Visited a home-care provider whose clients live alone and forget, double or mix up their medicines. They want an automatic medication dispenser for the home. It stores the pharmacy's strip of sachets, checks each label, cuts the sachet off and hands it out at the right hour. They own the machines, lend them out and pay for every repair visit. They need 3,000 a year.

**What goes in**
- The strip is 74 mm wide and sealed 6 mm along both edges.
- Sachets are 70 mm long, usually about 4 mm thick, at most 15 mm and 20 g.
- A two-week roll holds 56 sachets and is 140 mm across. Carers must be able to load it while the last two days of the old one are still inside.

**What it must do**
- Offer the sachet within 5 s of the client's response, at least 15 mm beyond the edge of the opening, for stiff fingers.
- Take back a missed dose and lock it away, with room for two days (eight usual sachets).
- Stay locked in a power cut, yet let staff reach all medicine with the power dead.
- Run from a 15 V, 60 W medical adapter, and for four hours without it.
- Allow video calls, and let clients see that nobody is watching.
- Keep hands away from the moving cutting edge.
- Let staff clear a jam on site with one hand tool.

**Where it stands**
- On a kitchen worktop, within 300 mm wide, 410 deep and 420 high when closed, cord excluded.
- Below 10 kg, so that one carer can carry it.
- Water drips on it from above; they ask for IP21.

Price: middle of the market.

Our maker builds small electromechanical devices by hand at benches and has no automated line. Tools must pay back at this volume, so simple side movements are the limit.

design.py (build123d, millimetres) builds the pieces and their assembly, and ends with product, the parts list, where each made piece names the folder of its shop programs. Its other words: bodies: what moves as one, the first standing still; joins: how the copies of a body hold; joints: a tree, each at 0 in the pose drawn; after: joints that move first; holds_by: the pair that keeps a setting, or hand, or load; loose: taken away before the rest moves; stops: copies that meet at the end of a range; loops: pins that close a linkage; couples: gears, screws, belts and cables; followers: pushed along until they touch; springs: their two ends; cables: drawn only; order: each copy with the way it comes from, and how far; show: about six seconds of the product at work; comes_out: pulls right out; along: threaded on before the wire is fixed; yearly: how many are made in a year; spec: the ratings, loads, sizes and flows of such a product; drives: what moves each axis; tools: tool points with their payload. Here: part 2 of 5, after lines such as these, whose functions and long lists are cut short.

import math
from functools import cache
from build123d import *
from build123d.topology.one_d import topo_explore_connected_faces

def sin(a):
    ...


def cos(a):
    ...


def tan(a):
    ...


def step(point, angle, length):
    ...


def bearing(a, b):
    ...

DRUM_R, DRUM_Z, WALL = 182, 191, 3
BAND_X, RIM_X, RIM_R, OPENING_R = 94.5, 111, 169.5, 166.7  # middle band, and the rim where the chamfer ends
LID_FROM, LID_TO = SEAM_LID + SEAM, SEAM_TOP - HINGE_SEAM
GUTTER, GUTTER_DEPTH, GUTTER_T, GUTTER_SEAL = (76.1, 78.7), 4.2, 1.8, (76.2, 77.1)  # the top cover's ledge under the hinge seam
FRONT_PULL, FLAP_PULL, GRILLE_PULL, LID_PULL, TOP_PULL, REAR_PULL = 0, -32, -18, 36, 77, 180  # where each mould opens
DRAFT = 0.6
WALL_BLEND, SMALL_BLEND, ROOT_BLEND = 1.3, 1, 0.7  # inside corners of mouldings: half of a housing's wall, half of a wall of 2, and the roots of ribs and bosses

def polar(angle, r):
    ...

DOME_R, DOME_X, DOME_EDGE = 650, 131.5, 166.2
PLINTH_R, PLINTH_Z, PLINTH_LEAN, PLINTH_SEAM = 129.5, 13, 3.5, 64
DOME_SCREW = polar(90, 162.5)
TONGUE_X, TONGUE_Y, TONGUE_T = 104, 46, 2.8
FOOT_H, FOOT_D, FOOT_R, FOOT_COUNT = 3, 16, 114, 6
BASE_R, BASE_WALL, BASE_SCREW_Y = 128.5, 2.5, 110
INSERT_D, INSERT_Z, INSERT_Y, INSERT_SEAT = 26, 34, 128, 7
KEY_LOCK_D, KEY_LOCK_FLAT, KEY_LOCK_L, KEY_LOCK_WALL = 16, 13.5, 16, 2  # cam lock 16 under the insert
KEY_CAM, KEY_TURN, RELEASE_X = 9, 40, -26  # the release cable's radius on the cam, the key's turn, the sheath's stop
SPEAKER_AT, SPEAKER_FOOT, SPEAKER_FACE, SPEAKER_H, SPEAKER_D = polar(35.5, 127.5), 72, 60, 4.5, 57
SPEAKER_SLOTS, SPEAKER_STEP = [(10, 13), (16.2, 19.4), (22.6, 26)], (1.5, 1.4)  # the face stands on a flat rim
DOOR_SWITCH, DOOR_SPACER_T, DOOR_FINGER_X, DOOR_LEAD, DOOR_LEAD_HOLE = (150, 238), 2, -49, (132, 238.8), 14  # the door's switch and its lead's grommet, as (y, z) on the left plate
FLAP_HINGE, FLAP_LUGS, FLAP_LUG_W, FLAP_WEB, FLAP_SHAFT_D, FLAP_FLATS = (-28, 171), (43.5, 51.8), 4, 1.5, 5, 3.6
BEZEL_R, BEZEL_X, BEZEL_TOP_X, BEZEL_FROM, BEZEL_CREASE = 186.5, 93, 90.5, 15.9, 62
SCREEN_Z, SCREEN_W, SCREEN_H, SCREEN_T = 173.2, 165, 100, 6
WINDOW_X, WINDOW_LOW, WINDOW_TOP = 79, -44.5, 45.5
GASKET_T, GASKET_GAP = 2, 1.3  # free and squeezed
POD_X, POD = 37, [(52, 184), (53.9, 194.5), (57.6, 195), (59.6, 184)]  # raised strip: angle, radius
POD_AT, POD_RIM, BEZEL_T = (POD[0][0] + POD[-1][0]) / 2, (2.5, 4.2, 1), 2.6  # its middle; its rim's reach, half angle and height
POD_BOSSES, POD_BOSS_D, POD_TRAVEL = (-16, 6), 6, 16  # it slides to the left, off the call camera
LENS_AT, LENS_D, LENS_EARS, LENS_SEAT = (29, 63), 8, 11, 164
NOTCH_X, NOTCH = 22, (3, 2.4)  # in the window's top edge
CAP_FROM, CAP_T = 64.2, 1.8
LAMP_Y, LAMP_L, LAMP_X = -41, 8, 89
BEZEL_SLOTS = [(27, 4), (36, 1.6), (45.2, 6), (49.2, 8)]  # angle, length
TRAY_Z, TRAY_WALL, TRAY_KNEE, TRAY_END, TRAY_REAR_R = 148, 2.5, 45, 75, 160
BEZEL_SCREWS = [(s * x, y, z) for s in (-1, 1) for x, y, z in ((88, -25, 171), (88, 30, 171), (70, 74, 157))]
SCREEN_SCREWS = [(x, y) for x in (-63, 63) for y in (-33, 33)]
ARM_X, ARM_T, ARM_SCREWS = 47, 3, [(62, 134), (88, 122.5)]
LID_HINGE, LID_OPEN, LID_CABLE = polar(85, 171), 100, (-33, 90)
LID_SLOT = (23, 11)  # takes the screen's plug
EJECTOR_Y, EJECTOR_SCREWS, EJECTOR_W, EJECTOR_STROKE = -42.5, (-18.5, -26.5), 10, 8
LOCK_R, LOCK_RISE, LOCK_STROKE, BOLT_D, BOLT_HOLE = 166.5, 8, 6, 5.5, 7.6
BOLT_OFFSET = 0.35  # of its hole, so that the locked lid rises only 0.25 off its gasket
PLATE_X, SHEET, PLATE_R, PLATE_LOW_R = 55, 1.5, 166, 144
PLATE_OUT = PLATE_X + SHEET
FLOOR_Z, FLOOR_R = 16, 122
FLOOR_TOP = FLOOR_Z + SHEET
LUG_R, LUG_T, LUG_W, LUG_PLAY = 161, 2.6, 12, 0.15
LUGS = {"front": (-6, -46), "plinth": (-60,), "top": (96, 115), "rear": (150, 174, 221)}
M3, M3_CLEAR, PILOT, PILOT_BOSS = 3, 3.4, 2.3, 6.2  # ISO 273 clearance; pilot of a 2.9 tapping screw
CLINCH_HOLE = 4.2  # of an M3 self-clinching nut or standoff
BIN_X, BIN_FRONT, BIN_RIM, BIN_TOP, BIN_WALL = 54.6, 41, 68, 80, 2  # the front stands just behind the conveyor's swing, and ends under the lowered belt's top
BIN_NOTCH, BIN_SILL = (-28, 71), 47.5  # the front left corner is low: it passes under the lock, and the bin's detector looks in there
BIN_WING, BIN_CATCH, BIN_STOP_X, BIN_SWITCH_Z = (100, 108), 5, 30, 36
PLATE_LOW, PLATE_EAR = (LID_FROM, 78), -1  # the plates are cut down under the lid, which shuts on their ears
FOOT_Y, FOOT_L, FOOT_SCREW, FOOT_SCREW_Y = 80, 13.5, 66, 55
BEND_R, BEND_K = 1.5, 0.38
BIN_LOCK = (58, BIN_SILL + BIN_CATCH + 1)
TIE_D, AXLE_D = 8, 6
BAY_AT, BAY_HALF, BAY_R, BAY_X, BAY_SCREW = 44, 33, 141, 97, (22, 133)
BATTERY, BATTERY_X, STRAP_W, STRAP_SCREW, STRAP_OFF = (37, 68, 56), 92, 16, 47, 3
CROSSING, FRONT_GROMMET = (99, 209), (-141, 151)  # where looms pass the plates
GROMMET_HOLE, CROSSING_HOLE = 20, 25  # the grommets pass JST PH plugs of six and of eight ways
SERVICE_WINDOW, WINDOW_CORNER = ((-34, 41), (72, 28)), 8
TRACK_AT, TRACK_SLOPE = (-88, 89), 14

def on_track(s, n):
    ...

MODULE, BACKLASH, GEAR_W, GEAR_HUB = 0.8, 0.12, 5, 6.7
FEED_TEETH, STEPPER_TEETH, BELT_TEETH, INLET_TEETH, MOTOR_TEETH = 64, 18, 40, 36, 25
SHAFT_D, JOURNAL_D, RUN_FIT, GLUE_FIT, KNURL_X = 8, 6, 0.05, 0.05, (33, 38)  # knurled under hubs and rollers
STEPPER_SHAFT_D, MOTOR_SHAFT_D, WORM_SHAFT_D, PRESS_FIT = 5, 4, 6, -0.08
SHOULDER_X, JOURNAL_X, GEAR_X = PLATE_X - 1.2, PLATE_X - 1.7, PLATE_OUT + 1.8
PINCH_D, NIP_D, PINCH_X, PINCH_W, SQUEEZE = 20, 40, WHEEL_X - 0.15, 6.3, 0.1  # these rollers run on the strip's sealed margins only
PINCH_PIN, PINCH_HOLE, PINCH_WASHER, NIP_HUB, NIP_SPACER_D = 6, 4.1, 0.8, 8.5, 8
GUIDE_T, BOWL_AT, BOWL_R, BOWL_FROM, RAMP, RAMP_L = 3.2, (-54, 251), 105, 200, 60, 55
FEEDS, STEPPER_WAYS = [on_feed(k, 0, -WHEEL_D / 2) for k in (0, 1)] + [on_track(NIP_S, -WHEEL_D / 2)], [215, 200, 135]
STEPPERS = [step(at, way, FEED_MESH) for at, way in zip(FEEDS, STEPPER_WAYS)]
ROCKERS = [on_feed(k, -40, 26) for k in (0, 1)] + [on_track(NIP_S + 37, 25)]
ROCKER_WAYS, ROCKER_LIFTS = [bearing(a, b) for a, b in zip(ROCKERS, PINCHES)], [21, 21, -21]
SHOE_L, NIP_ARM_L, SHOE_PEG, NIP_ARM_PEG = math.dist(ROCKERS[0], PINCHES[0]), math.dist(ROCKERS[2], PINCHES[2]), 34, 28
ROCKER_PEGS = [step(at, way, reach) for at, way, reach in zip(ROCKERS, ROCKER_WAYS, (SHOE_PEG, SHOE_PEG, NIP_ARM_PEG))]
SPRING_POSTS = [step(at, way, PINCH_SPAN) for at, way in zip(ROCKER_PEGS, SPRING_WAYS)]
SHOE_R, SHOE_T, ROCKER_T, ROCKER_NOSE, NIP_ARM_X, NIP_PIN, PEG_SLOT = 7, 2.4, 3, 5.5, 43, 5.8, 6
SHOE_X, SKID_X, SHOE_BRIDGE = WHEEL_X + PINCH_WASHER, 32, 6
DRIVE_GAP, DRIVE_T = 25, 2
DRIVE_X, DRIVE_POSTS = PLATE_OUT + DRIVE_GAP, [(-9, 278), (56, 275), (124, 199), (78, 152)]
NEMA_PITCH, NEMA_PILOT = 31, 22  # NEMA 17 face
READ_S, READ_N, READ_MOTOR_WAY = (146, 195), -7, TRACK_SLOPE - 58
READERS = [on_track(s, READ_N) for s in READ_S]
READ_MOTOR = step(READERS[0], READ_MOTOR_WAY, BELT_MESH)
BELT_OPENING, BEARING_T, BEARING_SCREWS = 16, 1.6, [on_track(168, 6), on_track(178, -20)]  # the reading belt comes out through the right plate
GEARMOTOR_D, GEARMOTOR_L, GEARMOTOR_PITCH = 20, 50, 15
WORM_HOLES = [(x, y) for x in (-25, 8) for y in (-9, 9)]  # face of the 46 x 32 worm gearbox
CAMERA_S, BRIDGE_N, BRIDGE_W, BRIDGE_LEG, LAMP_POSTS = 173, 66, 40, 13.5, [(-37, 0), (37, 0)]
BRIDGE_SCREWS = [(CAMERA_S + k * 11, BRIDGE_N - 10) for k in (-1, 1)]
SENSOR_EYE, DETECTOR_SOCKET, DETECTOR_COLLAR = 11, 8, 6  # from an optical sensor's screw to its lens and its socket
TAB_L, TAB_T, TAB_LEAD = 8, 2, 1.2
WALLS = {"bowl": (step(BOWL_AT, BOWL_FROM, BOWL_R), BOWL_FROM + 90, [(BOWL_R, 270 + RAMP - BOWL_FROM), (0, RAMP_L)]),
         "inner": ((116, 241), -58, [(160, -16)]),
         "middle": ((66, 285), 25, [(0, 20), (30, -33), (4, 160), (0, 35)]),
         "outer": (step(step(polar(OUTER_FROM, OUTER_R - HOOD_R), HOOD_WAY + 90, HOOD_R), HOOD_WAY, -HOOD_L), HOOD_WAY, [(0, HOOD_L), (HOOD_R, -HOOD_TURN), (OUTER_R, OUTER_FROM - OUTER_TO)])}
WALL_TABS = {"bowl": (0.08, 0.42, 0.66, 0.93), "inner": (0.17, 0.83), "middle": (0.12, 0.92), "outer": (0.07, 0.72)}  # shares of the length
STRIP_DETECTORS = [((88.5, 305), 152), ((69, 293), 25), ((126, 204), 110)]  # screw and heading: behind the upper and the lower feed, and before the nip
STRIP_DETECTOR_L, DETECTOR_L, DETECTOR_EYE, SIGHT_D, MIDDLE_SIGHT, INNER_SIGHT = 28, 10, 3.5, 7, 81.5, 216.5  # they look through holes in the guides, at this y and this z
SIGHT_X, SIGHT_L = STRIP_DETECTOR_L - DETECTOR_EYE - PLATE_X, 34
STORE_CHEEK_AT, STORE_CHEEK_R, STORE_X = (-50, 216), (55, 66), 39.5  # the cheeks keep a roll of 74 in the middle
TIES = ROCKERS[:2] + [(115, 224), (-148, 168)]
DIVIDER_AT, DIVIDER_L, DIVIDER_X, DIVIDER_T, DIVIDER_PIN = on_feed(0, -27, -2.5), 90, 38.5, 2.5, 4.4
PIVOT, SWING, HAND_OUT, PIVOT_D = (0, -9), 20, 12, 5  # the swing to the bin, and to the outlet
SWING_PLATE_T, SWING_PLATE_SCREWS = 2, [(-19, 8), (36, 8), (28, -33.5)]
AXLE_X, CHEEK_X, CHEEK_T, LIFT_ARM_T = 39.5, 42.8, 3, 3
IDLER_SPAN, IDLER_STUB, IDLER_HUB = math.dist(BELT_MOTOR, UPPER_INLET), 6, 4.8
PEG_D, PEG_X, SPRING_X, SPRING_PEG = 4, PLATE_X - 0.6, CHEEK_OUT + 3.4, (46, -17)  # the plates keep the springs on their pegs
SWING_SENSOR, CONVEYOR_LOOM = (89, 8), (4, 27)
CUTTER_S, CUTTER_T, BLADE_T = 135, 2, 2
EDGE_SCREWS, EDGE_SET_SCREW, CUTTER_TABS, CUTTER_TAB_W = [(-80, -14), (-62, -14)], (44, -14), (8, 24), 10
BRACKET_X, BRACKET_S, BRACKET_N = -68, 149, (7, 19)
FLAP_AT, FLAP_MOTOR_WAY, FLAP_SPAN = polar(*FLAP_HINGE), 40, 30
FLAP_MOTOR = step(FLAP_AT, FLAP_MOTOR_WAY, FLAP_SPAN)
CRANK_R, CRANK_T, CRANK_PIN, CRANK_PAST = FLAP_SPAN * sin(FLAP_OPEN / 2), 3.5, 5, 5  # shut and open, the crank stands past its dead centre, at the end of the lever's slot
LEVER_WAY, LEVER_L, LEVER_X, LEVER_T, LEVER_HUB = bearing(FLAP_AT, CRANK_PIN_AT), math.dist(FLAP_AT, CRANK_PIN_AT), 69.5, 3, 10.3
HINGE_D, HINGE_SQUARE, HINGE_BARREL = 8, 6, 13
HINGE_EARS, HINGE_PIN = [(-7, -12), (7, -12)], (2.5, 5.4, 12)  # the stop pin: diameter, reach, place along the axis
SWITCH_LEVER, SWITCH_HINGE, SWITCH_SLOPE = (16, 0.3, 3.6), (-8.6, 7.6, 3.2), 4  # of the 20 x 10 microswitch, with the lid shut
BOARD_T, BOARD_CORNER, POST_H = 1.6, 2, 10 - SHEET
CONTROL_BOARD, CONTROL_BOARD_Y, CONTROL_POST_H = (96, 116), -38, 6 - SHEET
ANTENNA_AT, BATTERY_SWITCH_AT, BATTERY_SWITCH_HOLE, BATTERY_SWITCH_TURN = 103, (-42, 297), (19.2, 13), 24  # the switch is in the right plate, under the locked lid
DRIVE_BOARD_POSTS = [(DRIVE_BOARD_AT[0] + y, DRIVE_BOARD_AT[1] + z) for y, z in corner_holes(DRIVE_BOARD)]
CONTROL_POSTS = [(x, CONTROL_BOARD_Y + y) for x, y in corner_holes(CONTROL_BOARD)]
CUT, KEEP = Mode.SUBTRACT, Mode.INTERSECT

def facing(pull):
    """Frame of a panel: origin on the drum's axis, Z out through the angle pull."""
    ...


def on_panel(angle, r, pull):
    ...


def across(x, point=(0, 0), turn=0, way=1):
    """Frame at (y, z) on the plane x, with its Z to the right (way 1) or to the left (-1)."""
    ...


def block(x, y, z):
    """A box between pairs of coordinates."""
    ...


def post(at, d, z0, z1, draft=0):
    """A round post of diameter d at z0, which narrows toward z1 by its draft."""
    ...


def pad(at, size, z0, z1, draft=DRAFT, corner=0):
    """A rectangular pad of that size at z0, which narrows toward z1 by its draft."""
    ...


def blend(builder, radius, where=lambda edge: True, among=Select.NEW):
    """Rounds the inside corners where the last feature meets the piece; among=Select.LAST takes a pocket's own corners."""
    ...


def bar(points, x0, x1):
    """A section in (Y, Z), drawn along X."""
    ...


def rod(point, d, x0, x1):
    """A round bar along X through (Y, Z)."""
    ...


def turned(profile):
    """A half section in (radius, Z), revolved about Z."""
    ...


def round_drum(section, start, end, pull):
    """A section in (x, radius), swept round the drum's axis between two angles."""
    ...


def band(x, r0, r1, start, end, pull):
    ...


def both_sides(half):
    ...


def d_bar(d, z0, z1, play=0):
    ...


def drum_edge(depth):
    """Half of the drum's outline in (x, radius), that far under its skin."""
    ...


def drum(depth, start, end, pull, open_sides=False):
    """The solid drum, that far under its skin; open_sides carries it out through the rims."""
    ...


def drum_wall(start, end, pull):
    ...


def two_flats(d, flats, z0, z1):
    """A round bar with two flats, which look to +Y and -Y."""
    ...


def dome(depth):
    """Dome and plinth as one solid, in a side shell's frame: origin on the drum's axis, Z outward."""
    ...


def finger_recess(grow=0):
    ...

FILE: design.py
def side_shell(speaker):
    with BuildPart() as shell:
        with BuildSketch(Plane.XY.offset(90)) as outline:
            Circle(DOME_EDGE)
            with Locations((0, PLINTH_Z - DRUM_Z)):
                Rectangle(2 * PLINTH_SEAM, 60, align=(Align.CENTER, Align.MIN))
        limit = extrude(amount=60)
        add(dome(0), mode=KEEP)
        add(dome(WALL), mode=CUT)
        add(finger_recess(2.5) & dome(1.5) & limit)
        add(finger_recess(), mode=CUT)
        add(post((DOME_SCREW[0], DOME_SCREW[1] - DRUM_Z), M3_CLEAR, 95, 110), mode=CUT)
        for y in (-TONGUE_Y, TONGUE_Y):  # tongues between floor and base
            add(pad((y, FLOOR_Z - TONGUE_T / 2 - DRUM_Z), (14, TONGUE_T - 0.4), TONGUE_X - 6, 130, -DRAFT) & dome(1.5))
            add(Pos(y, FLOOR_Z - DRUM_Z, TONGUE_X) * Rot(90, 0, 0) * post((0, 0), M3_CLEAR, -2, 5), mode=CUT)
        if speaker:
            add(post((SPEAKER_AT[0] + 0.4, SPEAKER_AT[1] - DRUM_Z - 0.3), SPEAKER_D + 5.5, 100, 140), mode=CUT)
    return shell.part


def make_right_shell():
    return side_shell(speaker=True)


def make_left_shell():
    return side_shell(speaker=False)


def on_dome(r):
    """The glue line under the speaker's grille, that far from its middle."""
    return r, math.sqrt(DOME_R**2 - r * r) - DOME_R + 0.07


def make_speaker_grille():
    foot, face, seat = SPEAKER_FOOT / 2, SPEAKER_FACE / 2, SPEAKER_D / 2 + 0.1
    with BuildPart() as grille:
        add(turned([(0, SPEAKER_H - 0.5), (6.5, SPEAKER_H - 0.5), (7.2, SPEAKER_H + 0.4), (9, SPEAKER_H + 0.4), (9.4, SPEAKER_H), (face, SPEAKER_H), (face + SPEAKER_STEP[0], SPEAKER_STEP[1]), (foot - 0.8, SPEAKER_STEP[1] - 0.4), (foot - 0.05, -0.1), on_dome(foot), on_dome(seat + 1.6),
                    (seat + 1.5, -3.5), (seat + 0.1, -3.5), (seat, 1), (seat - 2, 1), (seat - 2.2, SPEAKER_H - 2.2), (0, SPEAKER_H - 2.2)]))
        with BuildSketch(Plane.XY.offset(1.5)):
            for inner, outer in reversed(SPEAKER_SLOTS):
                Circle(outer)
                Circle(inner, mode=CUT)
            Rectangle(2, SPEAKER_FACE, mode=CUT)  # the two spokes
        extrude(amount=5, mode=CUT)
    return grille.part


BASE_SCREWS = [(x, y) for x in (-TONGUE_X, TONGUE_X) for y in (-TONGUE_Y, TONGUE_Y)] + [(0, -BASE_SCREW_Y)]
FEET = [step((0, 0), 360 * k / FOOT_COUNT, FOOT_R) for k in range(FOOT_COUNT)]


def base_tower(at):
    return FLOOR_Z - TONGUE_T + 0.1 if at[0] else FLOOR_Z


def make_base():
    top, floor = PLINTH_Z - 0.5, FOOT_H + BASE_WALL
    with BuildPart() as base:
        add(turned([(0, FOOT_H), (BASE_R - 1.2, FOOT_H), (BASE_R - 0.03, top - 1.5), (BASE_R, top), (0, top)]))
        fillet(base.edges().filter_by(GeomType.CIRCLE).sort_by(Axis.Z)[0], 4)
        add(turned([(0, floor), (BASE_R - 5, floor), (BASE_R - 3.2, floor + 2), (BASE_R - BASE_WALL, top), (0, top)]), mode=CUT)
        for angle in range(0, 360, 60):  # ribs and screw towers
            add(Rot(0, 0, angle) * pad((BASE_R / 2 + 13, 0), (BASE_R - 32, 1.5), floor - 0.5, top - 1.2, 1))
        add(post((0, 0), 61, floor - 0.5, top - 1, 1) - post((0, 0), 58, floor - 1, top, -1))
        add(post((0, BASE_SCREW_Y), 8, floor - 0.5, FLOOR_Z, 2) - post((0, BASE_SCREW_Y), 4.4, floor, FLOOR_Z + 1, -1))  # the floor rests on this one
        for at in BASE_SCREWS:
            add(post(at, 12, floor - 0.5, base_tower(at), 2))
            add(post(at, 7.2, FOOT_H, base_tower(at) - 2.5, 2), mode=CUT)
            add(post(at, M3_CLEAR, FOOT_H, FLOOR_Z), mode=CUT)
    return base.part


# ---------------------------------------------------------------- lid
def on_lid(angle, r):
    return on_panel(angle, r, LID_PULL)


def tray(inset=0):
    """The well in the lid that holds the screen."""
    corners = [on_lid(LID_FROM, 210), on_lid(LID_FROM, TRAY_Z / cos(LID_FROM - LID_PULL)), (TRAY_KNEE, TRAY_Z), on_lid(TRAY_END, TRAY_REAR_R), on_lid(TRAY_END, 210), (30, 230)]
    with BuildPart() as well:
        with BuildSketch(Plane.YZ):
            Polygon(*corners, align=None)
            if inset:
                offset(amount=-inset, kind=Kind.INTERSECTION)
        extrude(amount=100, both=True)
        add(pad((0, 0), (2 * (BEZEL_X + 0.4 + TRAY_WALL - inset) - 1.4, 400), 110, 240, -DRAFT), mode=KEEP)
        edges = well.edges().filter_by(lambda edge: min(end.Z for end in edge.vertices()) < TRAY_Z + WALL)
        floor = edges.filter_by(lambda edge: max(end.Z for end in edge.vertices()) < TRAY_Z + WALL)
        fillet(edges if inset == TRAY_WALL else floor, WALL_BLEND + TRAY_WALL - inset)
    return well.part


def lock_place():
    """Where the bolt meets the lid's front wall: Z along the bolt, Y toward the drum's axis."""
    return facing(LID_FROM) * Pos(-PLATE_OUT - LOCK_RISE, 0, LOCK_R) * Rot(-90, 0, 0)


def tower(x, y, z, inset):
    """Round, or drawn out into the side wall where it stands close to it."""
    out, width = 8 * (abs(x) > WINDOW_X), 10.4 - 2 * inset
    return pad((x + math.copysign(out / 2, x), y), (width + out, width), z - 1.25 * inset, 125, -DRAFT, width / 2 - 0.2)


def bolt_hole():
    return (facing(LID_PULL).inverse() * lock_place() * Pos(0, -BOLT_OFFSET, TRAY_WALL / 2)).position


def make_lid_frame():
    with BuildPart() as lid:
        add(drum_wall(LID_FROM, LID_TO, LID_PULL))
        add(tray() & drum(1.5, LID_FROM - 2, LID_TO + 2, LID_PULL))
        blend(lid, ROOT_BLEND, lambda edge: abs(edge.center().X) > BAND_X + 1)
        add(tray(TRAY_WALL), mode=CUT)
        add(band(BEZEL_X + 0.45, DRUM_R - WALL - 0.4, 190, TRAY_END - 2, LID_TO + 1, LID_PULL), mode=CUT)  # the bezel's tail lies over the rear wall
        add([tower(*at, 0) & tray(1) for at in BEZEL_SCREWS])  # hollow towers
        blend(lid, SMALL_BLEND)
        for x, y, z in BEZEL_SCREWS:
            add(tower(x, y, z, 2), mode=CUT)
            add(post((x, y), M3_CLEAR, z - 3, z), mode=CUT)
        (y0, z0), (y1, z1) = ARM_SCREWS
        for side in (-1, 1):  # ribs for the hinge arms
            x = side * (ARM_X + ARM_T + 0.05 + LUG_T / 2)
            add(bar([(y0 - 5.5, z0 - 3), (y1 + 5.5, z1 - 8), (y1 + 6, z1 + 5.5), (y0 - 6, z0 + 10.5)], x - 3, x + 3) & pad((x, 80), (LUG_T - 0.25, 80), 110, 150, -DRAFT))
            blend(lid, ROOT_BLEND)
            add([rod(at, M3_CLEAR, x - 3, x + 3) for at in ARM_SCREWS], mode=CUT)
        add([post(at, M3_CLEAR, TRAY_Z - 1, TRAY_Z + 4) for at in SCREEN_SCREWS], mode=CUT)
        add(post((LAMP_X, LAMP_Y), 3.1, TRAY_Z - 1, TRAY_Z + 4), mode=CUT)  # status lamp
        add(pad((LAMP_X - 15, LAMP_Y), (16, 4), TRAY_Z - 1, TRAY_Z + 4, -1, 1.5), mode=CUT)  # its lead goes in here
        add(pad(LID_CABLE, LID_SLOT, 115, 140, -DRAFT, 4), mode=CUT)
        add(Pos(bolt_hole()) * Rot(-90, 0, 0) * post((0, 0), BOLT_HOLE, -4, 4), mode=CUT)
    return lid.part


def bezel_skin(depth):
    """The bezel as a solid, that far under its skin."""
    r, tail = BEZEL_R - depth, on_lid(LID_TO + 0.3 * depth, DRUM_R - depth)
    first = BEZEL_FROM + 0.3 * depth
    with BuildPart() as skin:
        with BuildSketch(Plane.YZ):
            with BuildLine():
                ThreePointArc(on_lid(first + 0.7, r), on_lid(LID_PULL, r), on_lid(BEZEL_CREASE, r))
                Polyline(on_lid(BEZEL_CREASE, r), tail, (tail[0] - 0.5, 100), (on_lid(first, 181)[0] - 0.5, 100), on_lid(first - 0.2, DRUM_R - depth), on_lid(first + 0.7, r))
            make_face()
        extrude(amount=100, both=True)
        add(round_drum(both_sides([(BEZEL_TOP_X - 1.1 - depth, BEZEL_R + 2), (BEZEL_X - depth, DRUM_R), (BEZEL_X + 0.05 - depth, DRUM_R - 4), (BEZEL_X + 0.4 - depth, 150)]), 5, 85, LID_PULL), mode=KEEP)
    return skin.part


def pod(depth):
    """The raised strip over the screen, as a solid."""
    on_pod = lambda angle, r: on_panel(angle, r, POD_AT)
    with BuildPart() as strip:
        with BuildSketch(Plane.YZ):
            Polygon(*[on_pod(a, r) for a, r in POD], on_pod(POD[-1][0] + 0.4, 178), on_pod(POD[0][0] - 0.4, 178), align=None)
            if depth:
                offset(amount=-depth, kind=Kind.INTERSECTION)
        extrude(amount=POD_X + 3, both=True)
        add(pad((0, 0), (2 * (POD_X + 1.5 - depth), 100), 177, 197, 6), mode=KEEP)
        fillet([e for e in strip.edges() if e.center().Z > 185], SMALL_BLEND if depth else 1.8)
    return strip.part


POD_SEAT, POD_BOSS_END = BEZEL_R + 0.02, BEZEL_R - BEZEL_T - 0.7


def make_camera_cover():
    """The raised strip. Two bosses run in slots of the bezel, and wave washers keep it where it is slid."""
    reach, half, rim = POD_RIM
    with BuildPart() as cover:
        add(band(POD_X + 4, BEZEL_R - 1, BEZEL_R + rim, POD_AT - 6, POD_AT + 6, POD_AT) & pad((0, 0), (2 * (POD_X + reach), 2 * BEZEL_R * sin(half)), BEZEL_R - 1, BEZEL_R + 2, 3, 3))
        add(pod(0))
        add(pod(2), mode=CUT)
        add(rod((0, 0), 2 * POD_SEAT, -60, 60), mode=CUT)
        for x in POD_BOSSES:
            add(post((x, 0), POD_BOSS_D, POD_BOSS_END, 193.5, -DRAFT))
            blend(cover, ROOT_BLEND)
            add(post((x, 0), PILOT, POD_BOSS_END, 192.6, DRAFT), mode=CUT)
    return cover.part


def window(grow=0):
    """The funnel from the screen up through the bezel."""
    with BuildPart() as funnel:
        for z, x, low, top in ((SCREEN_Z - 0.5, WINDOW_X, WINDOW_LOW + 0.8, WINDOW_TOP), (BEZEL_R + 1, WINDOW_X + 2, WINDOW_LOW - 10, WINDOW_TOP + 3)):
            with BuildSketch(Plane.XY.offset(z)):
                with Locations((0, (low + top) / 2)):
                    RectangleRounded(2 * (x + grow), top - low + 2 * grow, 1.2 + grow)
        loft(ruled=True)
    return funnel.part


def bezel_underside():
    """The room under the bezel's rim: the rim ends just inside the drum's skin."""
    with BuildPart() as room:
        with BuildSketch(Plane.YZ):
            with BuildLine():
                ThreePointArc(on_lid(10, DRUM_R - 1), on_lid(LID_PULL, DRUM_R - 1), on_lid(BEZEL_CREASE, DRUM_R - 1))
                Polyline(on_lid(BEZEL_CREASE, DRUM_R - 1), on_lid(70, DRUM_R - 3), on_lid(LID_TO, DRUM_R - 2.6), on_lid(LID_TO, DRUM_R + 5), (150, 80), (-90, 80), on_lid(10, DRUM_R - 1))
            make_face()
        extrude(amount=110, both=True)
    return room.part


def lamp_notch(play=0):
    return block((LAMP_X - 1.6 - play, BEZEL_X + 2), (LAMP_Y - LAMP_L / 2 - play, LAMP_Y + LAMP_L / 2 + play), (150, 180 + play))


def bezel_slot(angle, length):
    """A microphone or vent slot in the bezel's right edge."""
    y, z = on_lid(angle, DRUM_R + 1.5)
    return block((BEZEL_X - 2, BEZEL_X + 2), (y - length / 2, y + length / 2), (170, z))


LENS_SCREWS = [(LENS_AT[0] + side * LENS_EARS, LENS_AT[1], LENS_SEAT) for side in (-1, 1)]


def make_bezel():
    with BuildPart() as bezel:
        add(bezel_skin(0))
        add(bezel_skin(BEZEL_T), mode=CUT)
        blend(bezel, SMALL_BLEND, lambda edge: edge.center().Z > 145, Select.ALL)
        add(bezel_underside(), mode=CUT)
        add(window(2.4) & bezel_skin(1.3) & block((-99, 99), (-99, 99), (SCREEN_Z + GASKET_GAP, 199)))
        blend(bezel, SMALL_BLEND)
        add(window(), mode=CUT)
        add([pad((side * NOTCH_X, WINDOW_TOP), NOTCH, SCREEN_Z, BEZEL_R, -1, 1) for side in (-1, 1)], mode=CUT)
        for x in POD_BOSSES:  # under the raised strip: its slots, and holes for lens and microphone
            add(pad((x - POD_TRAVEL / 2, on_lid(POD_AT, BEZEL_R - BEZEL_T / 2)[0]), (POD_TRAVEL + POD_BOSS_D + 0.1, POD_BOSS_D + 0.9), 168, 180, 0, 2), mode=CUT)
        add([post(LENS_AT, LENS_D + 0.8, 168, 180), post((LENS_AT[0] + 6, LENS_AT[1] - 5), 1.6, 168, 180)], mode=CUT)
        for x, y, z in BEZEL_SCREWS + LENS_SCREWS:
            add(post((x, y), PILOT_BOSS - 0.2, z, 190, -DRAFT) & bezel_skin(1.3))
            if abs(x) < WINDOW_X:  # the others stand in the rim
                blend(bezel, ROOT_BLEND)
            add(post((x, y), PILOT, z, 190, DRAFT) & bezel_skin(2.2), mode=CUT)
        add([bezel_slot(*slot) for slot in BEZEL_SLOTS], mode=CUT)
        add(lamp_notch(0.05), mode=CUT)
    return bezel.part


def make_light_pipe():
    with BuildPart() as pipe:
        add(lamp_notch() & block((0, BEZEL_X + 0.1), (-99, 0), (176.5, 199)))
        add(pad((LAMP_X, LAMP_Y), (3.1, 4), 176.5, TRAY_Z + 6.5, DRAFT))  # stem down to the lamp
    return pipe.part


GASKET = [(2 * WINDOW_X + grow, WINDOW_TOP - WINDOW_LOW + grow, corner) for grow, corner in ((7, 4), (0.6, 1.5))]


def make_screen_gasket():
    with BuildPart() as gasket:
        with BuildSketch():
            with Locations((0, (WINDOW_LOW + WINDOW_TOP) / 2)):
                RectangleRounded(*GASKET[0])
                RectangleRounded(*GASKET[1], mode=CUT)
        extrude(amount=GASKET_T)
    return gasket.part


CAP_PULL, CAP_SLOPE = (CAP_FROM + LID_TO) / 2, bearing(*drum_edge(0)[:2])
CAP_PLACE = Pos(*[(a + b) / 2 for a, b in zip((BAND_X, 0, DRUM_R), (RIM_X, 0, RIM_R))]) * Rot(0, -CAP_SLOPE, 0)


def make_corner_cap():
    """Lies on the lid's chamfer beside the hinge; the same piece serves both sides."""
    a, b = drum_edge(0)[:2]
    a, b, normal, half = step(a, CAP_SLOPE, 0.3), step(b, CAP_SLOPE, -0.1), CAP_SLOPE + 90, (LID_TO - CAP_FROM) / 2
    section = [step(a, normal, 0.03), step(b, normal, 0.03), step(b, 91, CAP_T / cos(CAP_SLOPE)), step(step(a, normal, CAP_T), CAP_SLOPE, 0.4)]
    with BuildPart() as cap:
        add(CAP_PLACE.inverse() * round_drum(section, -half, half, 0))
        with BuildSketch(Plane.XY.offset(CAP_T)):
            Polygon((-6, 0), (0, -5), (0, 5), align=None)  # arrow, with a tail of two bars
            with Locations((1.8, 0), (4.4, 0)):
                Rectangle(1.4, 4)
        extrude(amount=0.35, both=True, mode=CUT)
    return cap.part


# ---------------------------------------------------------------- sheet metal, all
def allowance(t=SHEET):
    return math.pi / 2 * (BEND_R + BEND_K * t)


def bend_axis(at, way, up, t):
    """Where a bend begins in the flat, and the axis that it turns about."""
    start = Vector(*at, 0) - Vector(*way, 0) * allowance(t) / 2
    return start, Axis(start + Vector(0, 0, t + BEND_R if up > 0 else -BEND_R), Vector(*way, 0).cross(Vector(0, 0, up)))


def folded(flat, t, drilled=(), bends=()):
    """A blank of thickness t with tapped or reamed holes (place, size), and square bends (point on the line, way to the flange, 1 up or -1 down), outermost first."""
    with BuildPart() as blank:
        extrude(flat, amount=t, dir=(0, 0, 1))
        add([post(at, d, -1, t + 1) for at, d in drilled], mode=CUT) if drilled else None
    sheet = blank.part
    for at, way, up in bends:
        out, (start, axis) = Vector(*way, 0), bend_axis(at, way, up, t)
        with BuildPart() as bent:
            add(sheet)
            split(bisect_by=Plane(start, z_dir=out), keep=Keep.BOTTOM)
            revolve([f for f in bent.faces().filter_by(GeomType.PLANE) if abs((f.center() - start).dot(out)) < 1e-4 and f.normal_at().dot(out) > 0.99], axis, 90)
            add((Pos(-out * allowance(t)) * Compound(sheet.solids())).split(Plane(start, z_dir=out)).rotate(axis, 90))
        sheet = bent.part
    return sheet


def flat_place(frame, point=(0, 0, 0)):
    """(y, z) of a point in a frame."""
    p = (frame * Pos(*point)).position
    return p.Y, p.Z


def gearmotor_holes(at, turn):
    return [step(at, turn + a, GEARMOTOR_PITCH / 2) for a in (0, 180)]


def path_of(at, heading, pieces):
    with BuildLine() as path:
        for radius, amount in pieces:
            edge = JernArc(at, (cos(heading), sin(heading)), radius, amount) if radius else PolarLine(at, amount, heading)
            at, heading = ((edge @ 1).X, (edge @ 1).Y), heading + amount * bool(radius)
    return Wire(path.edges())


def wall_tabs(name):
    path = path_of(*WALLS[name])
    return [Location(((path @ t).X, (path @ t).Y), bearing((0, 0), tuple(path % t))) for t in WALL_TABS[name]]


def swing_motor_place():
    return across(-PLATE_OUT - SWING_PLATE_T, on_track(*PIVOT), TRACK_SLOPE + 180)


def bin_lock_place():
    return Pos(LOCK_RISE - PLATE_X, *BIN_LOCK) * Rot(0, 180, 0)


def switch_place():
    """Origin between the lid switch's holes, on its outer face; Y toward the lid, Z toward the right plate."""
    tip = SWITCH_HINGE[1] + SWITCH_LEVER[0] * sin(SWITCH_SLOPE) + SWITCH_LEVER[1] / 2
    return facing(LID_FROM) * Pos(PLATE_OUT + SWITCH_T, -tip, LOCK_R) * Rot(0, -90, 0)


def bin_switch_place():
    """Inside the left plate; Y toward the bin's front wall, Z toward the plate."""
    tip = SWITCH_HINGE[1] + SWITCH_LEVER[0] * sin(SWITCH_SLOPE) + SWITCH_LEVER[1] / 2
    wall = BIN_FRONT + (BIN_TOP - BIN_SWITCH_Z - SWITCH_HINGE[0] - SWITCH_LEVER[0]) * tan(DRAFT)
    return Pos(SWITCH_T - PLATE_X, wall - tip, BIN_SWITCH_Z) * Rot(0, -90, 0)


def door_switch_place():
    """Inside the left plate, on its spacer; Y toward the jam door, Z toward the plate."""
    return Pos(SWITCH_T + DOOR_SPACER_T - PLATE_X, *DOOR_SWITCH) * Rot(0, -90, 0)


def ejector_place():
    """Where the plunger meets the back of the shut lid, inside the right plate; Z along the plunger."""
    return facing(LID_PULL) * Pos(PLATE_X - EJECTOR_W / 2, EJECTOR_Y, TRAY_Z)


def stop_places():
    """The two stops of the release cable's sheath: origin in the bore, X toward the sheet, Z toward the bare wire."""
    cam_y = KEY_LOCK_L + 1.2 + INSERT_SEAT - INSERT_Y
    return lock_place() * Pos(0, 0, -41.5), Pos(RELEASE_X, cam_y, FLOOR_TOP + LOCK_RISE) * Rot(0, 90, 0)

def peg_slot(k):
    """A rocker's peg runs in this, and stops at its upper end."""
    reach, sense = math.dist(ROCKERS[k], ROCKER_PEGS[k]), math.copysign(1, ROCKER_LIFTS[k])
    end = ROCKER_WAYS[k] + ROCKER_LIFTS[k] - sense * math.degrees((PEG_SLOT - PEG_D) / 2 / reach)
    with BuildSketch() as slot:
        SlotArc(Pos(*ROCKERS[k]) * Edge.make_circle(reach, start_angle=min(ROCKER_WAYS[k], end), end_angle=max(ROCKER_WAYS[k], end)), PEG_SLOT)
    return slot.sketch


LOCK_HOLES, SWITCH_HOLES, SWITCH_T = (-12, -27), (-4.75, 4.75), 6.4
PLATE_BEND = FLOOR_TOP + SHEET + BEND_R - allowance() / 2
LUG_SCREWS = [polar(a, LUG_R) for angles in LUGS.values() for a in angles]
BAY_SCREWS = [polar(BAY_AT + k * BAY_SCREW[0], BAY_SCREW[1]) for k in (-1, 1)]
HINGE_SCREWS = [(LID_HINGE[0] + y, LID_HINGE[1] + z) for y, z in HINGE_EARS]
GROMMETS = [READ_MOTOR, FRONT_GROMMET, on_track(*CONVEYOR_LOOM)]  # in the left plate
BUSHES = {-1: FEEDS + READERS, 1: FEEDS}
BUSH_X = {-1: -PLATE_X, 1: PLATE_OUT}  # each flange is captive: behind its shaft's shoulder on the left, behind its gear on the right
PLATE_NUTS = {side: LUG_SCREWS + BAY_SCREWS + HINGE_SCREWS + [DOME_SCREW] + own
              for side, own in ((-1, [on_track(*at) for at in SWING_PLATE_SCREWS + [(BRACKET_S, n) for n in BRACKET_N]]), (1, DRIVE_POSTS + BEARING_SCREWS))}


def between(a, b, width):
    """A slot round two points."""
    with BuildSketch() as slot:
        SlotCenterPoint(((a[0] + b[0]) / 2, (a[1] + b[1]) / 2), b, width)
    return slot.sketch


def wedge(start, end, r):
    return [(0, DRUM_Z), *[polar(start + (end - start) * k / 3, r) for k in range(4)]]


def plate_flat(side):
    """A side plate in the flat, in (y, z), without its reamed seats."""
    foot = PLATE_BEND - allowance() / 2 - (FOOT_SCREW - PLATE_OUT - BEND_R)
    with BuildSketch() as flat:
        with Locations((0, DRUM_Z)):
            Circle(176)
        Polygon(*wedge(PLATE_EAR, PLATE_LOW[0], 200), align=None, mode=KEEP)  # ear for lock or switch
        with Locations((0, DRUM_Z)):
            Circle(PLATE_R)
        Polygon(*wedge(*PLATE_LOW, 200), align=None, mode=CUT)
        with Locations((0, DRUM_Z)):
            Circle(PLATE_LOW_R)
        with Locations((0, PLATE_BEND - allowance() / 2 - FOOT_L)):
            Rectangle(2 * FOOT_Y, 70, align=(Align.CENTER, Align.MIN))
        with Locations(*[tab * Pos(0, -5) for tab in wall_tabs("outer")]):
            SlotCenterToCenter(6, 19)
        with Locations(polar(85, 166.5)):
            SlotCenterToCenter(4, 20, rotation=95)
        with Locations(DOME_SCREW):
            Circle(6.5)
        with BuildSketch(mode=CUT):  # room for the flap
            with Locations(FLAP_AT):
                Circle(25.5)
            Polygon(FLAP_AT, step(FLAP_AT, 15, 60), step(FLAP_AT, -70, 60), step(FLAP_AT, -150, 60), align=None, mode=KEEP)
        with Locations(step(FLAP_AT, 55, 6)):
            SlotCenterToCenter(12, 11, rotation=55)
        with Locations(SERVICE_WINDOW[0]):
            RectangleRounded(*SERVICE_WINDOW[1], WINDOW_CORNER, mode=CUT)
        with Locations(*[tab for name in WALLS for tab in wall_tabs(name)]):
            Rectangle(TAB_L + 0.5, TAB_T + 0.3, mode=CUT)
        add([peg_slot(k) for k in range(3)], mode=CUT)
        holes = [(at, M3_CLEAR) for at in TIES + [STORE_CHEEK_AT] + [on_track(*at) for at in BRIDGE_SCREWS]]
        holes += [(DIVIDER_AT, DIVIDER_PIN + 0.3), (ROCKERS[2], NIP_PIN + 0.3), (LID_HINGE, HINGE_D + 0.6), (CROSSING, CROSSING_HOLE)]
        holes += [(at, CLINCH_HOLE) for at in PLATE_NUTS[side] + SPRING_POSTS + [(y, foot) for y in (-FOOT_SCREW_Y, FOOT_SCREW_Y)] + DRIVE_BOARD_POSTS * (side < 0)]
        if side < 0:
            with Locations(Location(on_track(CUTTER_S - 0.2, 19), TRACK_SLOPE)):
                Rectangle(9.6, 78.6, mode=CUT)  # the cutter goes in here
            holes += [(on_track(*PIVOT), 11), (FLAP_MOTOR, 7.2), (on_track(*SWING_SENSOR), M3_CLEAR), (on_track(SWING_SENSOR[0] + SENSOR_EYE, SWING_SENSOR[1]), 5)]
            holes += [(flat_place(swing_motor_place(), at), 6.5) for at in WORM_HOLES] + [(at, 2.9) for at in gearmotor_holes(FLAP_MOTOR, FLAP_MOTOR_WAY + 90)]
            holes += [(flat_place(frame, (0, 0, z)), M3_CLEAR) for frame in (lock_place(), bin_lock_place()) for z in LOCK_HOLES]
            holes += [hole for at, turn in STRIP_DETECTORS for hole in ((at, M3_CLEAR), (step(at, turn, DETECTOR_SOCKET), DETECTOR_COLLAR + 0.2))]
            holes += [(at, GROMMET_HOLE) for at in GROMMETS] + [(flat_place(stop_places()[0]), M3_CLEAR)] + [(flat_place(place, (x, 0, 0)), 2.4) for place in (bin_switch_place(), door_switch_place()) for x in SWITCH_HOLES] + [(DOOR_LEAD, DOOR_LEAD_HOLE)]
        else:
            with Locations(*[Location(on_track(CUTTER_S + CUTTER_T / 2, n), TRACK_SLOPE) for n in CUTTER_TABS]):
                Rectangle(CUTTER_T + 0.3, CUTTER_TAB_W + 0.4, mode=CUT)
            add(between(*READERS, BELT_OPENING), mode=CUT)
            with Locations(BATTERY_SWITCH_AT):
                Rectangle(*BATTERY_SWITCH_HOLE, mode=CUT)
            holes += [(READ_MOTOR, 7.2)] + [(at, 2.9) for at in gearmotor_holes(READ_MOTOR, READ_MOTOR_WAY + 90)] + [(flat_place(switch_place(), (x, 0, 0)), 2.4) for x in SWITCH_HOLES]
            holes += [(flat_place(ejector_place(), (0, 0, z)), M3_CLEAR) for z in EJECTOR_SCREWS]
        for at, d in holes:
            with Locations(at):
                Circle(d / 2, mode=CUT)
    return flat.sketch


def plate_seats(side):
    """Reamed seats of the bushes."""
    return [(at, 8) for at in BUSHES[side]] + [(FLAP_AT, FLAP_SHAFT_D + 2)] + [(on_track(*PIVOT), PIVOT_D + 2)] * (side > 0)


def plate_bends(side):
    return [((0, PLATE_BEND), (0, -1), side)]


def make_left_plate():
    return folded(plate_flat(-1), SHEET, plate_seats(-1), plate_bends(-1))


def make_right_plate():
    return folded(plate_flat(1), SHEET, plate_seats(1), plate_bends(1))


def with_holes(outline, holes, corner=0):
    """A polygon with rounded corners and round holes (place, diameter)."""
    with BuildSketch() as flat:
        Polygon(*outline, align=None)
        fillet(flat.vertices(), corner) if corner else None
        for at, d in holes:
            with Locations(at):
                Circle(d / 2, mode=CUT)
    return flat.sketch


def box_outline(x0, x1, y0, y1):
    return [(x0, y0), (x1, y0), (x1, y1), (x0, y1)]


FOOT_SCREWS = [(i * FOOT_SCREW, j * FOOT_SCREW_Y) for i in (-1, 1) for j in (-1, 1)]
STRAP_SCREWS = [(BATTERY_X - STRAP_OFF, k * STRAP_SCREW) for k in (-1, 1)]
BIN_STOPS = [(k * BIN_STOP_X, BIN_FRONT + (BIN_TOP - FLOOR_TOP - POST_H) * tan(DRAFT) - CLINCH_HOLE / 2) for k in (-1, 1)]


def floor_flat():
    with BuildSketch() as flat:
        Circle(FLOOR_R)
        with Locations(*FOOT_SCREWS, tuple(stop_places()[1].position)[:2]):
            Circle(M3_CLEAR / 2, mode=CUT)
        with Locations(*BASE_SCREWS, *CONTROL_POSTS, *STRAP_SCREWS, *BIN_STOPS):
            Circle(CLINCH_HOLE / 2, mode=CUT)
        with Locations((0, CONTROL_BOARD_Y)):
            with GridLocations(14, 0, 5, 1):
                SlotOverall(80, 6, rotation=90, mode=CUT)  # air under the control board
    return flat.sketch


def make_floor():
    return folded(floor_flat(), SHEET)


STEPPER_SCREWS = [(y + k * NEMA_PITCH / 2, z + k * NEMA_PITCH / 2) for y, z in STEPPERS for k in (-1, 1)]


def drive_plate_flat():
    outline = [(-16, 269), (-16, 287), (-3, 316), (42, 316), (64, 281), (86, 262), (128, 226), (135, 170), (135, 121), (86, 121), (69, 150), (62, 200), (35, 217), (31, 262)]
    return with_holes(outline, [(at, NEMA_PILOT + 0.3) for at in STEPPERS] + [(at, M3_CLEAR) for at in STEPPER_SCREWS + DRIVE_POSTS] + [(CROSSING, 34)], 5)


def make_drive_plate():
    return folded(drive_plate_flat(), DRIVE_T)


def swing_plate_flat():
    """In (s, n). The swing motor comes off on it, and frees the conveyor."""
    outline = [(-23.5, 13), (-23.5, 3), (-16, -3), (-16, -25), (22, -38), (33, -38), (41, 3), (41, 13)]
    return with_holes(outline, [(PIVOT, 11)] + [(at, M3_CLEAR) for at in SWING_PLATE_SCREWS + [(PIVOT[0] - x, PIVOT[1] - y) for x, y in WORM_HOLES]], 3)


def make_swing_plate():
    return folded(swing_plate_flat(), SWING_PLATE_T)


def switch_spacer_flat():
    """In the frame of the jam door's switch. It brings the lever inside the door's opening."""
    return with_holes(box_outline(-9, 9, -4, 5), [((x, 0), 2.4) for x in SWITCH_HOLES], 1)


def make_switch_spacer():
    return folded(switch_spacer_flat(), DOOR_SPACER_T)


BRIDGE_BEND = PLATE_X - SHEET - BEND_R + allowance() / 2
BRIDGE_BENDS = [((k * BRIDGE_BEND, 0), (k, 0), 1) for k in (-1, 1)]


def bridge_flat():
    half = BRIDGE_BEND + allowance() / 2 + BRIDGE_LEG
    nuts = [(k * (half - BRIDGE_LEG + BRIDGE_N - n - BEND_R), s - CAMERA_S) for k in (-1, 1) for s, n in BRIDGE_SCREWS]
    return with_holes(box_outline(-half, half, -BRIDGE_W / 2, BRIDGE_W / 2), [((0, 0), GROMMET_HOLE)] + [(at, CLINCH_HOLE) for at in nuts + LAMP_POSTS], 2)


def make_camera_bridge():
    return folded(bridge_flat(), SHEET, (), BRIDGE_BENDS)


STRAP_TOP = BATTERY[1] / 2 + 0.2 - BEND_R + allowance() / 2
STRAP_FOOT = STRAP_TOP + allowance() + BATTERY[2] - 2 * BEND_R - SHEET
STRAP_SIDE = BATTERY[0] / 2 + 0.2 - BEND_R + allowance() / 2
STRAP_BENDS = [((k * x, 0), (k, 0), up) for x, up in ((STRAP_FOOT, 1), (STRAP_TOP, -1)) for k in (-1, 1)] + [((0, k * STRAP_SIDE - STRAP_OFF), (0, k), -1) for k in (-1, 1)]


def strap_flat():
    hole = STRAP_FOOT + allowance() / 2 + STRAP_SCREW - (BATTERY[1] / 2 + 0.2 + SHEET + BEND_R)
    with BuildSketch() as flat:
        add(with_holes(box_outline(-hole - 5, hole + 5, -STRAP_W / 2, STRAP_W / 2), [((k * hole, 0), M3_CLEAR) for k in (-1, 1)], 2))
        with Locations((0, -STRAP_OFF)):
            RectangleRounded(STRAP_W, 2 * STRAP_SIDE + 26, 2)  # ears over the pack's sides
    return flat.sketch


def make_battery_strap():
    return folded(strap_flat(), SHEET, (), STRAP_BENDS)


def arm_screws():
    """The hinge arm's screws, from the hinge's axis."""
    places = [flat_place(facing(LID_PULL), (0, *at)) for at in ARM_SCREWS]
    return [(y - LID_HINGE[0], z - LID_HINGE[1]) for y, z in places]


ARM_W, ARM_NECK, COVER_EDGE = 9, 33.5, polar(GUTTER[0], DRUM_R - GUTTER_DEPTH - GUTTER_T)
ARM_LEG = bearing(LID_HINGE, COVER_EDGE) + math.degrees(math.asin(ARM_W / 2 / math.dist(LID_HINGE, COVER_EDGE))) + LID_OPEN + 3


def hinge_square(play=0):
    with BuildSketch() as square:
        Circle((HINGE_D + play) / 2)
        Rectangle(HINGE_SQUARE + play, HINGE_SQUARE + play, mode=KEEP)
    return square.sketch


def hinge_arm_flat():
    """A gooseneck round the top cover's front edge."""
    far, near = arm_screws()
    with BuildSketch() as flat:
        SlotArc(Edge.make_circle(ARM_NECK, start_angle=235, end_angle=ARM_LEG), ARM_W)
        for a, b in (((0, 0), step((0, 0), ARM_LEG, ARM_NECK)), (step((0, 0), 235, ARM_NECK), near), (near, far)):
            add(between(a, b, ARM_W))
        Circle(7)
        add(hinge_square(0.1), mode=CUT)
    return flat.sketch


def make_hinge_arm():
    return folded(hinge_arm_flat(), ARM_T, [(at, M3) for at in arm_screws()])


# ---------------------------------------------------------------- storage, all
def guide_wall(name, sight=None):
    """A wall between the plates, thickest on its middle, with tabs in their slots."""
    reach = PLATE_X - 0.1
    with BuildPart() as wall:
        outline = Face(Wire(path_of(*WALLS[name]).offset_2d(GUIDE_T / 2).edges()))
        extrude(outline, amount=reach, dir=(0, 0, 1), taper=0.52) if outline.normal_at().Z > 0 else extrude(-outline, amount=reach, dir=(0, 0, 1), taper=0.52)
        add([tab * pad((0, 0), (TAB_L, TAB_T - 0.05), reach - 0.1, PLATE_OUT, 3) for tab in wall_tabs(name)])
        add([tab * pad((0, 0), (TAB_L - 0.3, TAB_T - 0.35), PLATE_OUT, PLATE_OUT + TAB_LEAD, 22) for tab in wall_tabs(name)])  # lead-in
        mirror(about=Plane.XY)
        add(sight * post((0, 0), SIGHT_D, -SIGHT_L, 0, -DRAFT), mode=CUT) if sight else None
    return wall.part


SIGHTS = {"inner": Pos(145, INNER_SIGHT, SIGHT_X) * Rot(0, 90, 0), "middle": Pos(MIDDLE_SIGHT, 321, SIGHT_X) * Rot(-90, 0, 0)}


def make_bowl():
    return guide_wall("bowl")


def make_inner_guide():
    return guide_wall("inner", SIGHTS["inner"])


def make_middle_guide():
    """Its underside turns the lower strip over its wheels; its back takes the upper strip off the upper wheels."""
    return guide_wall("middle", SIGHTS["middle"])


def make_outer_guide():
    return guide_wall("outer")


def pivot_pin(d, start):
    """From start out through a side plate, with a cone that finds the hole."""
    return turned([(0, start), (d / 2, start), (d / 2, PLATE_OUT), (d / 2 - 1.2, PLATE_OUT + 2), (0, PLATE_OUT + 2)])


def make_divider():
    """Y runs from the pivot pins to the free end."""
    with BuildPart() as divider:
        with BuildSketch():
            with Locations((0, DIVIDER_L / 2)):
                RectangleRounded(2 * DIVIDER_X, DIVIDER_L, 6)
            with Locations((0, 4)):
                Rectangle(2 * PLATE_X - 0.6, 8)
        extrude(amount=DIVIDER_T / 2, both=True)
        add([across(0, way=side) * pivot_pin(DIVIDER_PIN, 0) for side in (-1, 1)])
    return divider.part


def make_store_cheek():
    """A saucer on a side plate; its slope leads the roll in between the two."""
    (face, foot), depth, wall = STORE_CHEEK_R, PLATE_X - STORE_X, 2.2
    with BuildPart() as saucer:
        add(turned([(0, depth), (face, depth, WALL_BLEND + wall), (foot, 0), (foot - 2.7, 0), (face - 1.1, depth - wall, WALL_BLEND), (0, depth - wall)]))
        add(post((0, 0), PILOT_BOSS, 0, depth - 1, -DRAFT))
        blend(saucer, ROOT_BLEND)
        add(post((0, 0), PILOT, 0, depth - wall, DRAFT), mode=CUT)
    return saucer.part


def make_pinch_shoe():
    """Y runs from its rod to the rollers. Two skids lead the strip's margins into the nip, and the pouch passes between them."""
    sole, lean, heel, outer = SHOE_L - PINCH_D / 2, SHOE_R * tan(DRAFT), SHOE_X - (SHOE_R - SHOE_T) * tan(DRAFT), SHOE_X + ROCKER_T
    with BuildPart() as shoe:
        with BuildSketch(Plane.YZ):
            Polygon((0, -SHOE_R), (sole, -SHOE_R), (SHOE_L, -ROCKER_NOSE), (SHOE_L, ROCKER_NOSE), (0, SHOE_R), align=None)
            Circle(SHOE_R)
            with Locations((SHOE_L, 0)):
                Circle(ROCKER_NOSE)
        extrude(amount=outer)
        with BuildSketch(Plane.XZ):
            Polygon((heel, SHOE_T - SHOE_R), (heel, -SHOE_R), (outer - lean, -SHOE_R), (outer, 0), (outer - lean, SHOE_R), (SHOE_X + lean, SHOE_R), align=None)
        extrude(amount=2 * SHOE_L, both=True, mode=KEEP)
        add(bar([(0, -SHOE_R), (sole, -SHOE_R), (sole, SHOE_T - SHOE_R), (-2.5, SHOE_T - SHOE_R)], 0, SHOE_X + 1))
        add(pad((0, SHOE_BRIDGE + SHOE_L / 2), (2 * SKID_X, SHOE_L), SHOE_T - SHOE_R, -SHOE_R, -2, 4), mode=CUT)  # the pouch's way
        add(rod((0, 0), TIE_D + 4.8, outer - 1, PLATE_X - 0.3))
        add(rod((SHOE_PEG, 0), PEG_D, outer - 1, PLATE_OUT))
        add([rod((0, 0), TIE_D + 0.3, 0, PLATE_X), rod((SHOE_L, 0), PINCH_HOLE, 0, PLATE_X)], mode=CUT)
        mirror(about=Plane.YZ)
    return shoe.part


def make_nip_arm():
    """X runs from its pin to the roller, Z out from the robot's middle; the strip passes between the two arms."""
    outer = NIP_ARM_X + ROCKER_T
    with BuildPart() as arm:
        extrude(Pos(0, 0, NIP_ARM_X) * between((0, 0), (NIP_ARM_L, 0), 2 * ROCKER_NOSE), amount=ROCKER_T, dir=(0, 0, 1))
        add(post((NIP_ARM_L, 0), 8.4, NIP_ARM_X, AXLE_X, 2))
        add(post((0, 0), 9, outer, PLATE_X - 0.3, 1))
        add(pivot_pin(NIP_PIN, outer))
        add(post((NIP_ARM_PEG, 0), PEG_D + 0.2, outer, PLATE_OUT, DRAFT))
        add([post((0, 0), 3.6, NIP_ARM_X, PLATE_OUT + 2, 2), post((NIP_ARM_L, 0), M3_CLEAR, AXLE_X, outer)], mode=CUT)
    return arm.part


def make_bay_cover():
    """Hides the drives beside the bowl when the lid is open."""
    depth = BAY_X - PLATE_OUT
    with BuildPart() as cover:
        add(turned([(BAY_SCREW[1] - 6, 0), (BAY_R + 2.8, 0), (BAY_R + 2.3, depth), (BAY_R + 0.5, depth), (BAY_R, 3.5), (BAY_R - 1, 2.5), (BAY_SCREW[1] - 5.9, 2.5)]))
        with BuildSketch() as sector:
            Polygon((0, 0), step((0, 0), 90 - BAY_HALF, 220), step((0, 0), 90 + BAY_HALF, 220), align=None)
        extrude(amount=depth + 1, taper=1, mode=KEEP)
        add([post(step((0, 0), 90 + k * BAY_SCREW[0], BAY_SCREW[1]), M3_CLEAR, -1, 4) for k in (-1, 1)], mode=CUT)
        heads = [step(step((0, 0), 90 + BAY_AT - LID_PULL, TRAY_Z + z), BAY_AT - LID_PULL, EJECTOR_Y) for z in (EJECTOR_SCREWS[0], EJECTOR_SCREWS[1] - 5)]
        extrude(between(*heads, 6.6), amount=2.5, dir=(0, 0, 1), mode=CUT)  # room for the ejector's screws
    return cover.part


BIN_KNEE = 60  # where the plinth meets the drum
BIN_REAR = PLINTH_R - (BIN_KNEE - PLINTH_Z) * tan(PLINTH_LEAN)


def bin_body(inset):
    """Its rear wall closes the opening, in the plinth and in the drum."""
    top, low, rear = BIN_TOP + inset, FLOOR_TOP + inset, BIN_REAR
    with BuildPart() as part:
        add(post((0, 0), 2 * (rear - inset) + 2 * (top - BIN_KNEE) * tan(1), top, low, 1))
        add(rod((0, DRUM_Z), 2 * (DRUM_R - inset), -BIN_X, BIN_X) & block((-BIN_X, BIN_X), (90, 160), (low, top)))
        add(pad((0, BIN_FRONT + 70), (2 * (BIN_X - inset), 140 - 2 * inset), top, low, DRAFT, 3 - inset), mode=KEEP)
        add(pad((0, rear + 3), (44 + 2 * inset, 24 + 2 * inset), FLOOR_TOP - 1, FLOOR_TOP + 22 + inset, 2, 3 + inset), mode=CUT)  # finger scoop
    return part.part


def over_bin(reach=100):
    """All that lies over the bin's rim."""
    rim = bar([(-reach, BIN_RIM), (BIN_WING[0], BIN_RIM), (BIN_WING[1], BIN_TOP), (2 * reach, BIN_TOP), (2 * reach, 2 * reach), (-reach, 2 * reach)], -reach, reach)
    return rim + pad(tuple(at - reach / 2 for at in BIN_NOTCH), (reach, reach), BIN_SILL, BIN_TOP, -5)


def make_bin():
    rib, bolt_x, catch = BIN_LOCK[0] - BOLT_D / 2 - 1.6, LOCK_RISE - PLATE_X, BIN_SILL + BIN_CATCH
    with BuildPart() as part:
        add(bin_body(0))
        add([bin_body(BIN_WALL), over_bin()], mode=CUT)
        add(pad((bolt_x, rib), (12.6, 2), FLOOR_TOP + 1, catch))  # the bolt stands behind this rib
        ramp = [(BIN_FRONT + 1.2, FLOOR_TOP + 1), (rib, FLOOR_TOP + 1), (rib, catch), (rib - 1, catch), (BIN_FRONT + 1.2, BIN_SILL)]
        add(bar(ramp, bolt_x - 2, bolt_x + 2) & pad((bolt_x, rib), (2.4, 80), FLOOR_TOP + 1, catch))  # lifts the bolt as the bin is pushed home
        add(pad((0, BIN_REAR - 6), (2.2, 8), FLOOR_TOP + 23, FLOOR_TOP + 1))  # grip in the scoop
    return part.part


# ---------------------------------------------------------------- gears, shafts and rollers, all
@cache
def teeth(count):
    """An involute spur gear of 20 degrees, with a tooth on +X."""
    pitch = MODULE * count / 2
    base, tip, root = pitch * cos(20), pitch + MODULE, pitch - 1.25 * MODULE
    unwound = lambda r: math.sqrt(max(r * r / base**2 - 1, 0)) - math.acos(min(base / r, 1))
    half = lambda r: math.degrees((math.pi * MODULE / 2 - BACKLASH) / 2 / pitch + unwound(pitch) - unwound(r))
    first = max(base, root + 0.15)
    radii = (first, (first + tip) / 2, tip)
    at = lambda r, side, tooth=0: step((0, 0), 360 * tooth / count + side * half(max(r, first)), r)
    with BuildLine() as tooth:
        ThreePointArc(*[at(r, -1) for r in radii])
        Line(at(tip, -1), at(tip, 1))
        ThreePointArc(*[at(r, 1) for r in reversed(radii)])
        Polyline(at(first, 1), at(root, 1.12), at(root, -1.12, 1), at(first, -1, 1))
    return Face(Wire([edge.rotate(Axis.Z, 360 * k / count) for k in range(count) for edge in tooth.edges()]))


def gear(count, bore, play):
    """The hub stands on Z = 0; the teeth lie at its outer end."""
    root, hub, low = MODULE * (count / 2 - 1.25), bore / 2 + 2, GEAR_HUB - GEAR_W
    with BuildPart() as wheel:
        extrude(Pos(0, 0, low) * teeth(count), amount=GEAR_W, dir=(0, 0, 1))
        add(post((0, 0), 2 * hub, low, 0, 2))
        if root - hub > 3:
            for z, way in ((low, 1), (GEAR_HUB, -1)):
                add(turned([(hub, z), (root - 1.8, z), (root - 2.1, z + 1.5 * way), (hub + 0.3, z + 1.5 * way)]), mode=CUT)
        add(d_bar(bore, -1, GEAR_HUB + 1, play), mode=CUT)
    return wheel.part


def meshed(turn, count, way, mate):
    """How a mate that lies toward way is turned, so that its teeth fall into this gear's gaps."""
    return way + 180 - (180 - (way - turn) * count % 360) / mate


def make_feed_gear():
    return gear(FEED_TEETH, JOURNAL_D, 0.05)


def make_belt_gear():
    return gear(BELT_TEETH, JOURNAL_D, 0.05)


def make_stepper_pinion():
    return gear(STEPPER_TEETH, STEPPER_SHAFT_D, GLUE_FIT)


def make_motor_pinion():
    return gear(MOTOR_TEETH, MOTOR_SHAFT_D, GLUE_FIT)


def make_inlet_gear():
    return gear(INLET_TEETH, JOURNAL_D, 0.05)


def make_idler_gear():
    """It runs on a stub of the right cheek; the washer that keeps it lies in its recess."""
    with BuildPart() as wheel:
        add(gear(INLET_TEETH, IDLER_STUB, 0))
        add(post((0, 0), IDLER_STUB + 0.3, 0, GEAR_HUB), mode=CUT)
        add(post((0, 0), 12, IDLER_HUB, GEAR_HUB, -10), mode=CUT)
    return wheel.part


def make_flap_crank():
    """The hub stands on Z = 0; X runs to the pin."""
    low = GEAR_HUB - CRANK_T
    with BuildPart() as crank:
        extrude(Pos(0, 0, low) * between((0, 0), (CRANK_R, 0), 9), amount=GEAR_HUB - low, dir=(0, 0, 1), taper=1)
        add(post((0, 0), 8.8, low, 0, 2))
        add(post((CRANK_R, 0), CRANK_PIN + 0.06, GEAR_HUB, LEVER_X - GEAR_X + 0.5, DRAFT))
        add(post((CRANK_R, 0), 2, low, GEAR_HUB + 1, 1), mode=CUT)
        add(d_bar(MOTOR_SHAFT_D, -1, GEAR_HUB + 1, GLUE_FIT), mode=CUT)
    return crank.part


def make_flap_lever():
    """X runs along the slot; the hub stands toward +Z."""
    slot = CRANK_PIN + 0.2
    with BuildPart() as lever:
        with BuildSketch():
            add(between((0, 0), (LEVER_L, 0), slot + 6.8))
            add(between((FLAP_SPAN - CRANK_R - 0.3, 0), (LEVER_L - 0.1, 0), slot), mode=CUT)
        extrude(amount=LEVER_T)
        add(post((0, 0), FLAP_SHAFT_D + 5.2, LEVER_T, LEVER_HUB, 1))
        add(two_flats(FLAP_SHAFT_D + 0.1, FLAP_FLATS + 0.05, 0, LEVER_HUB), mode=CUT)
    return lever.part


CLIP_T, GROOVE_W, SHAFT_LEAD = 0.7, 0.75, 0.5  # DIN 6799 4


def shaft_ends(shoulders, stub, seat=None):
    """Z of the left end, the shoulders, the groove for the clip and the right end."""
    groove = seat and seat + GEAR_HUB + 0.05
    return -stub, *shoulders, groove, groove + GROOVE_W + 1.2 if seat else stub
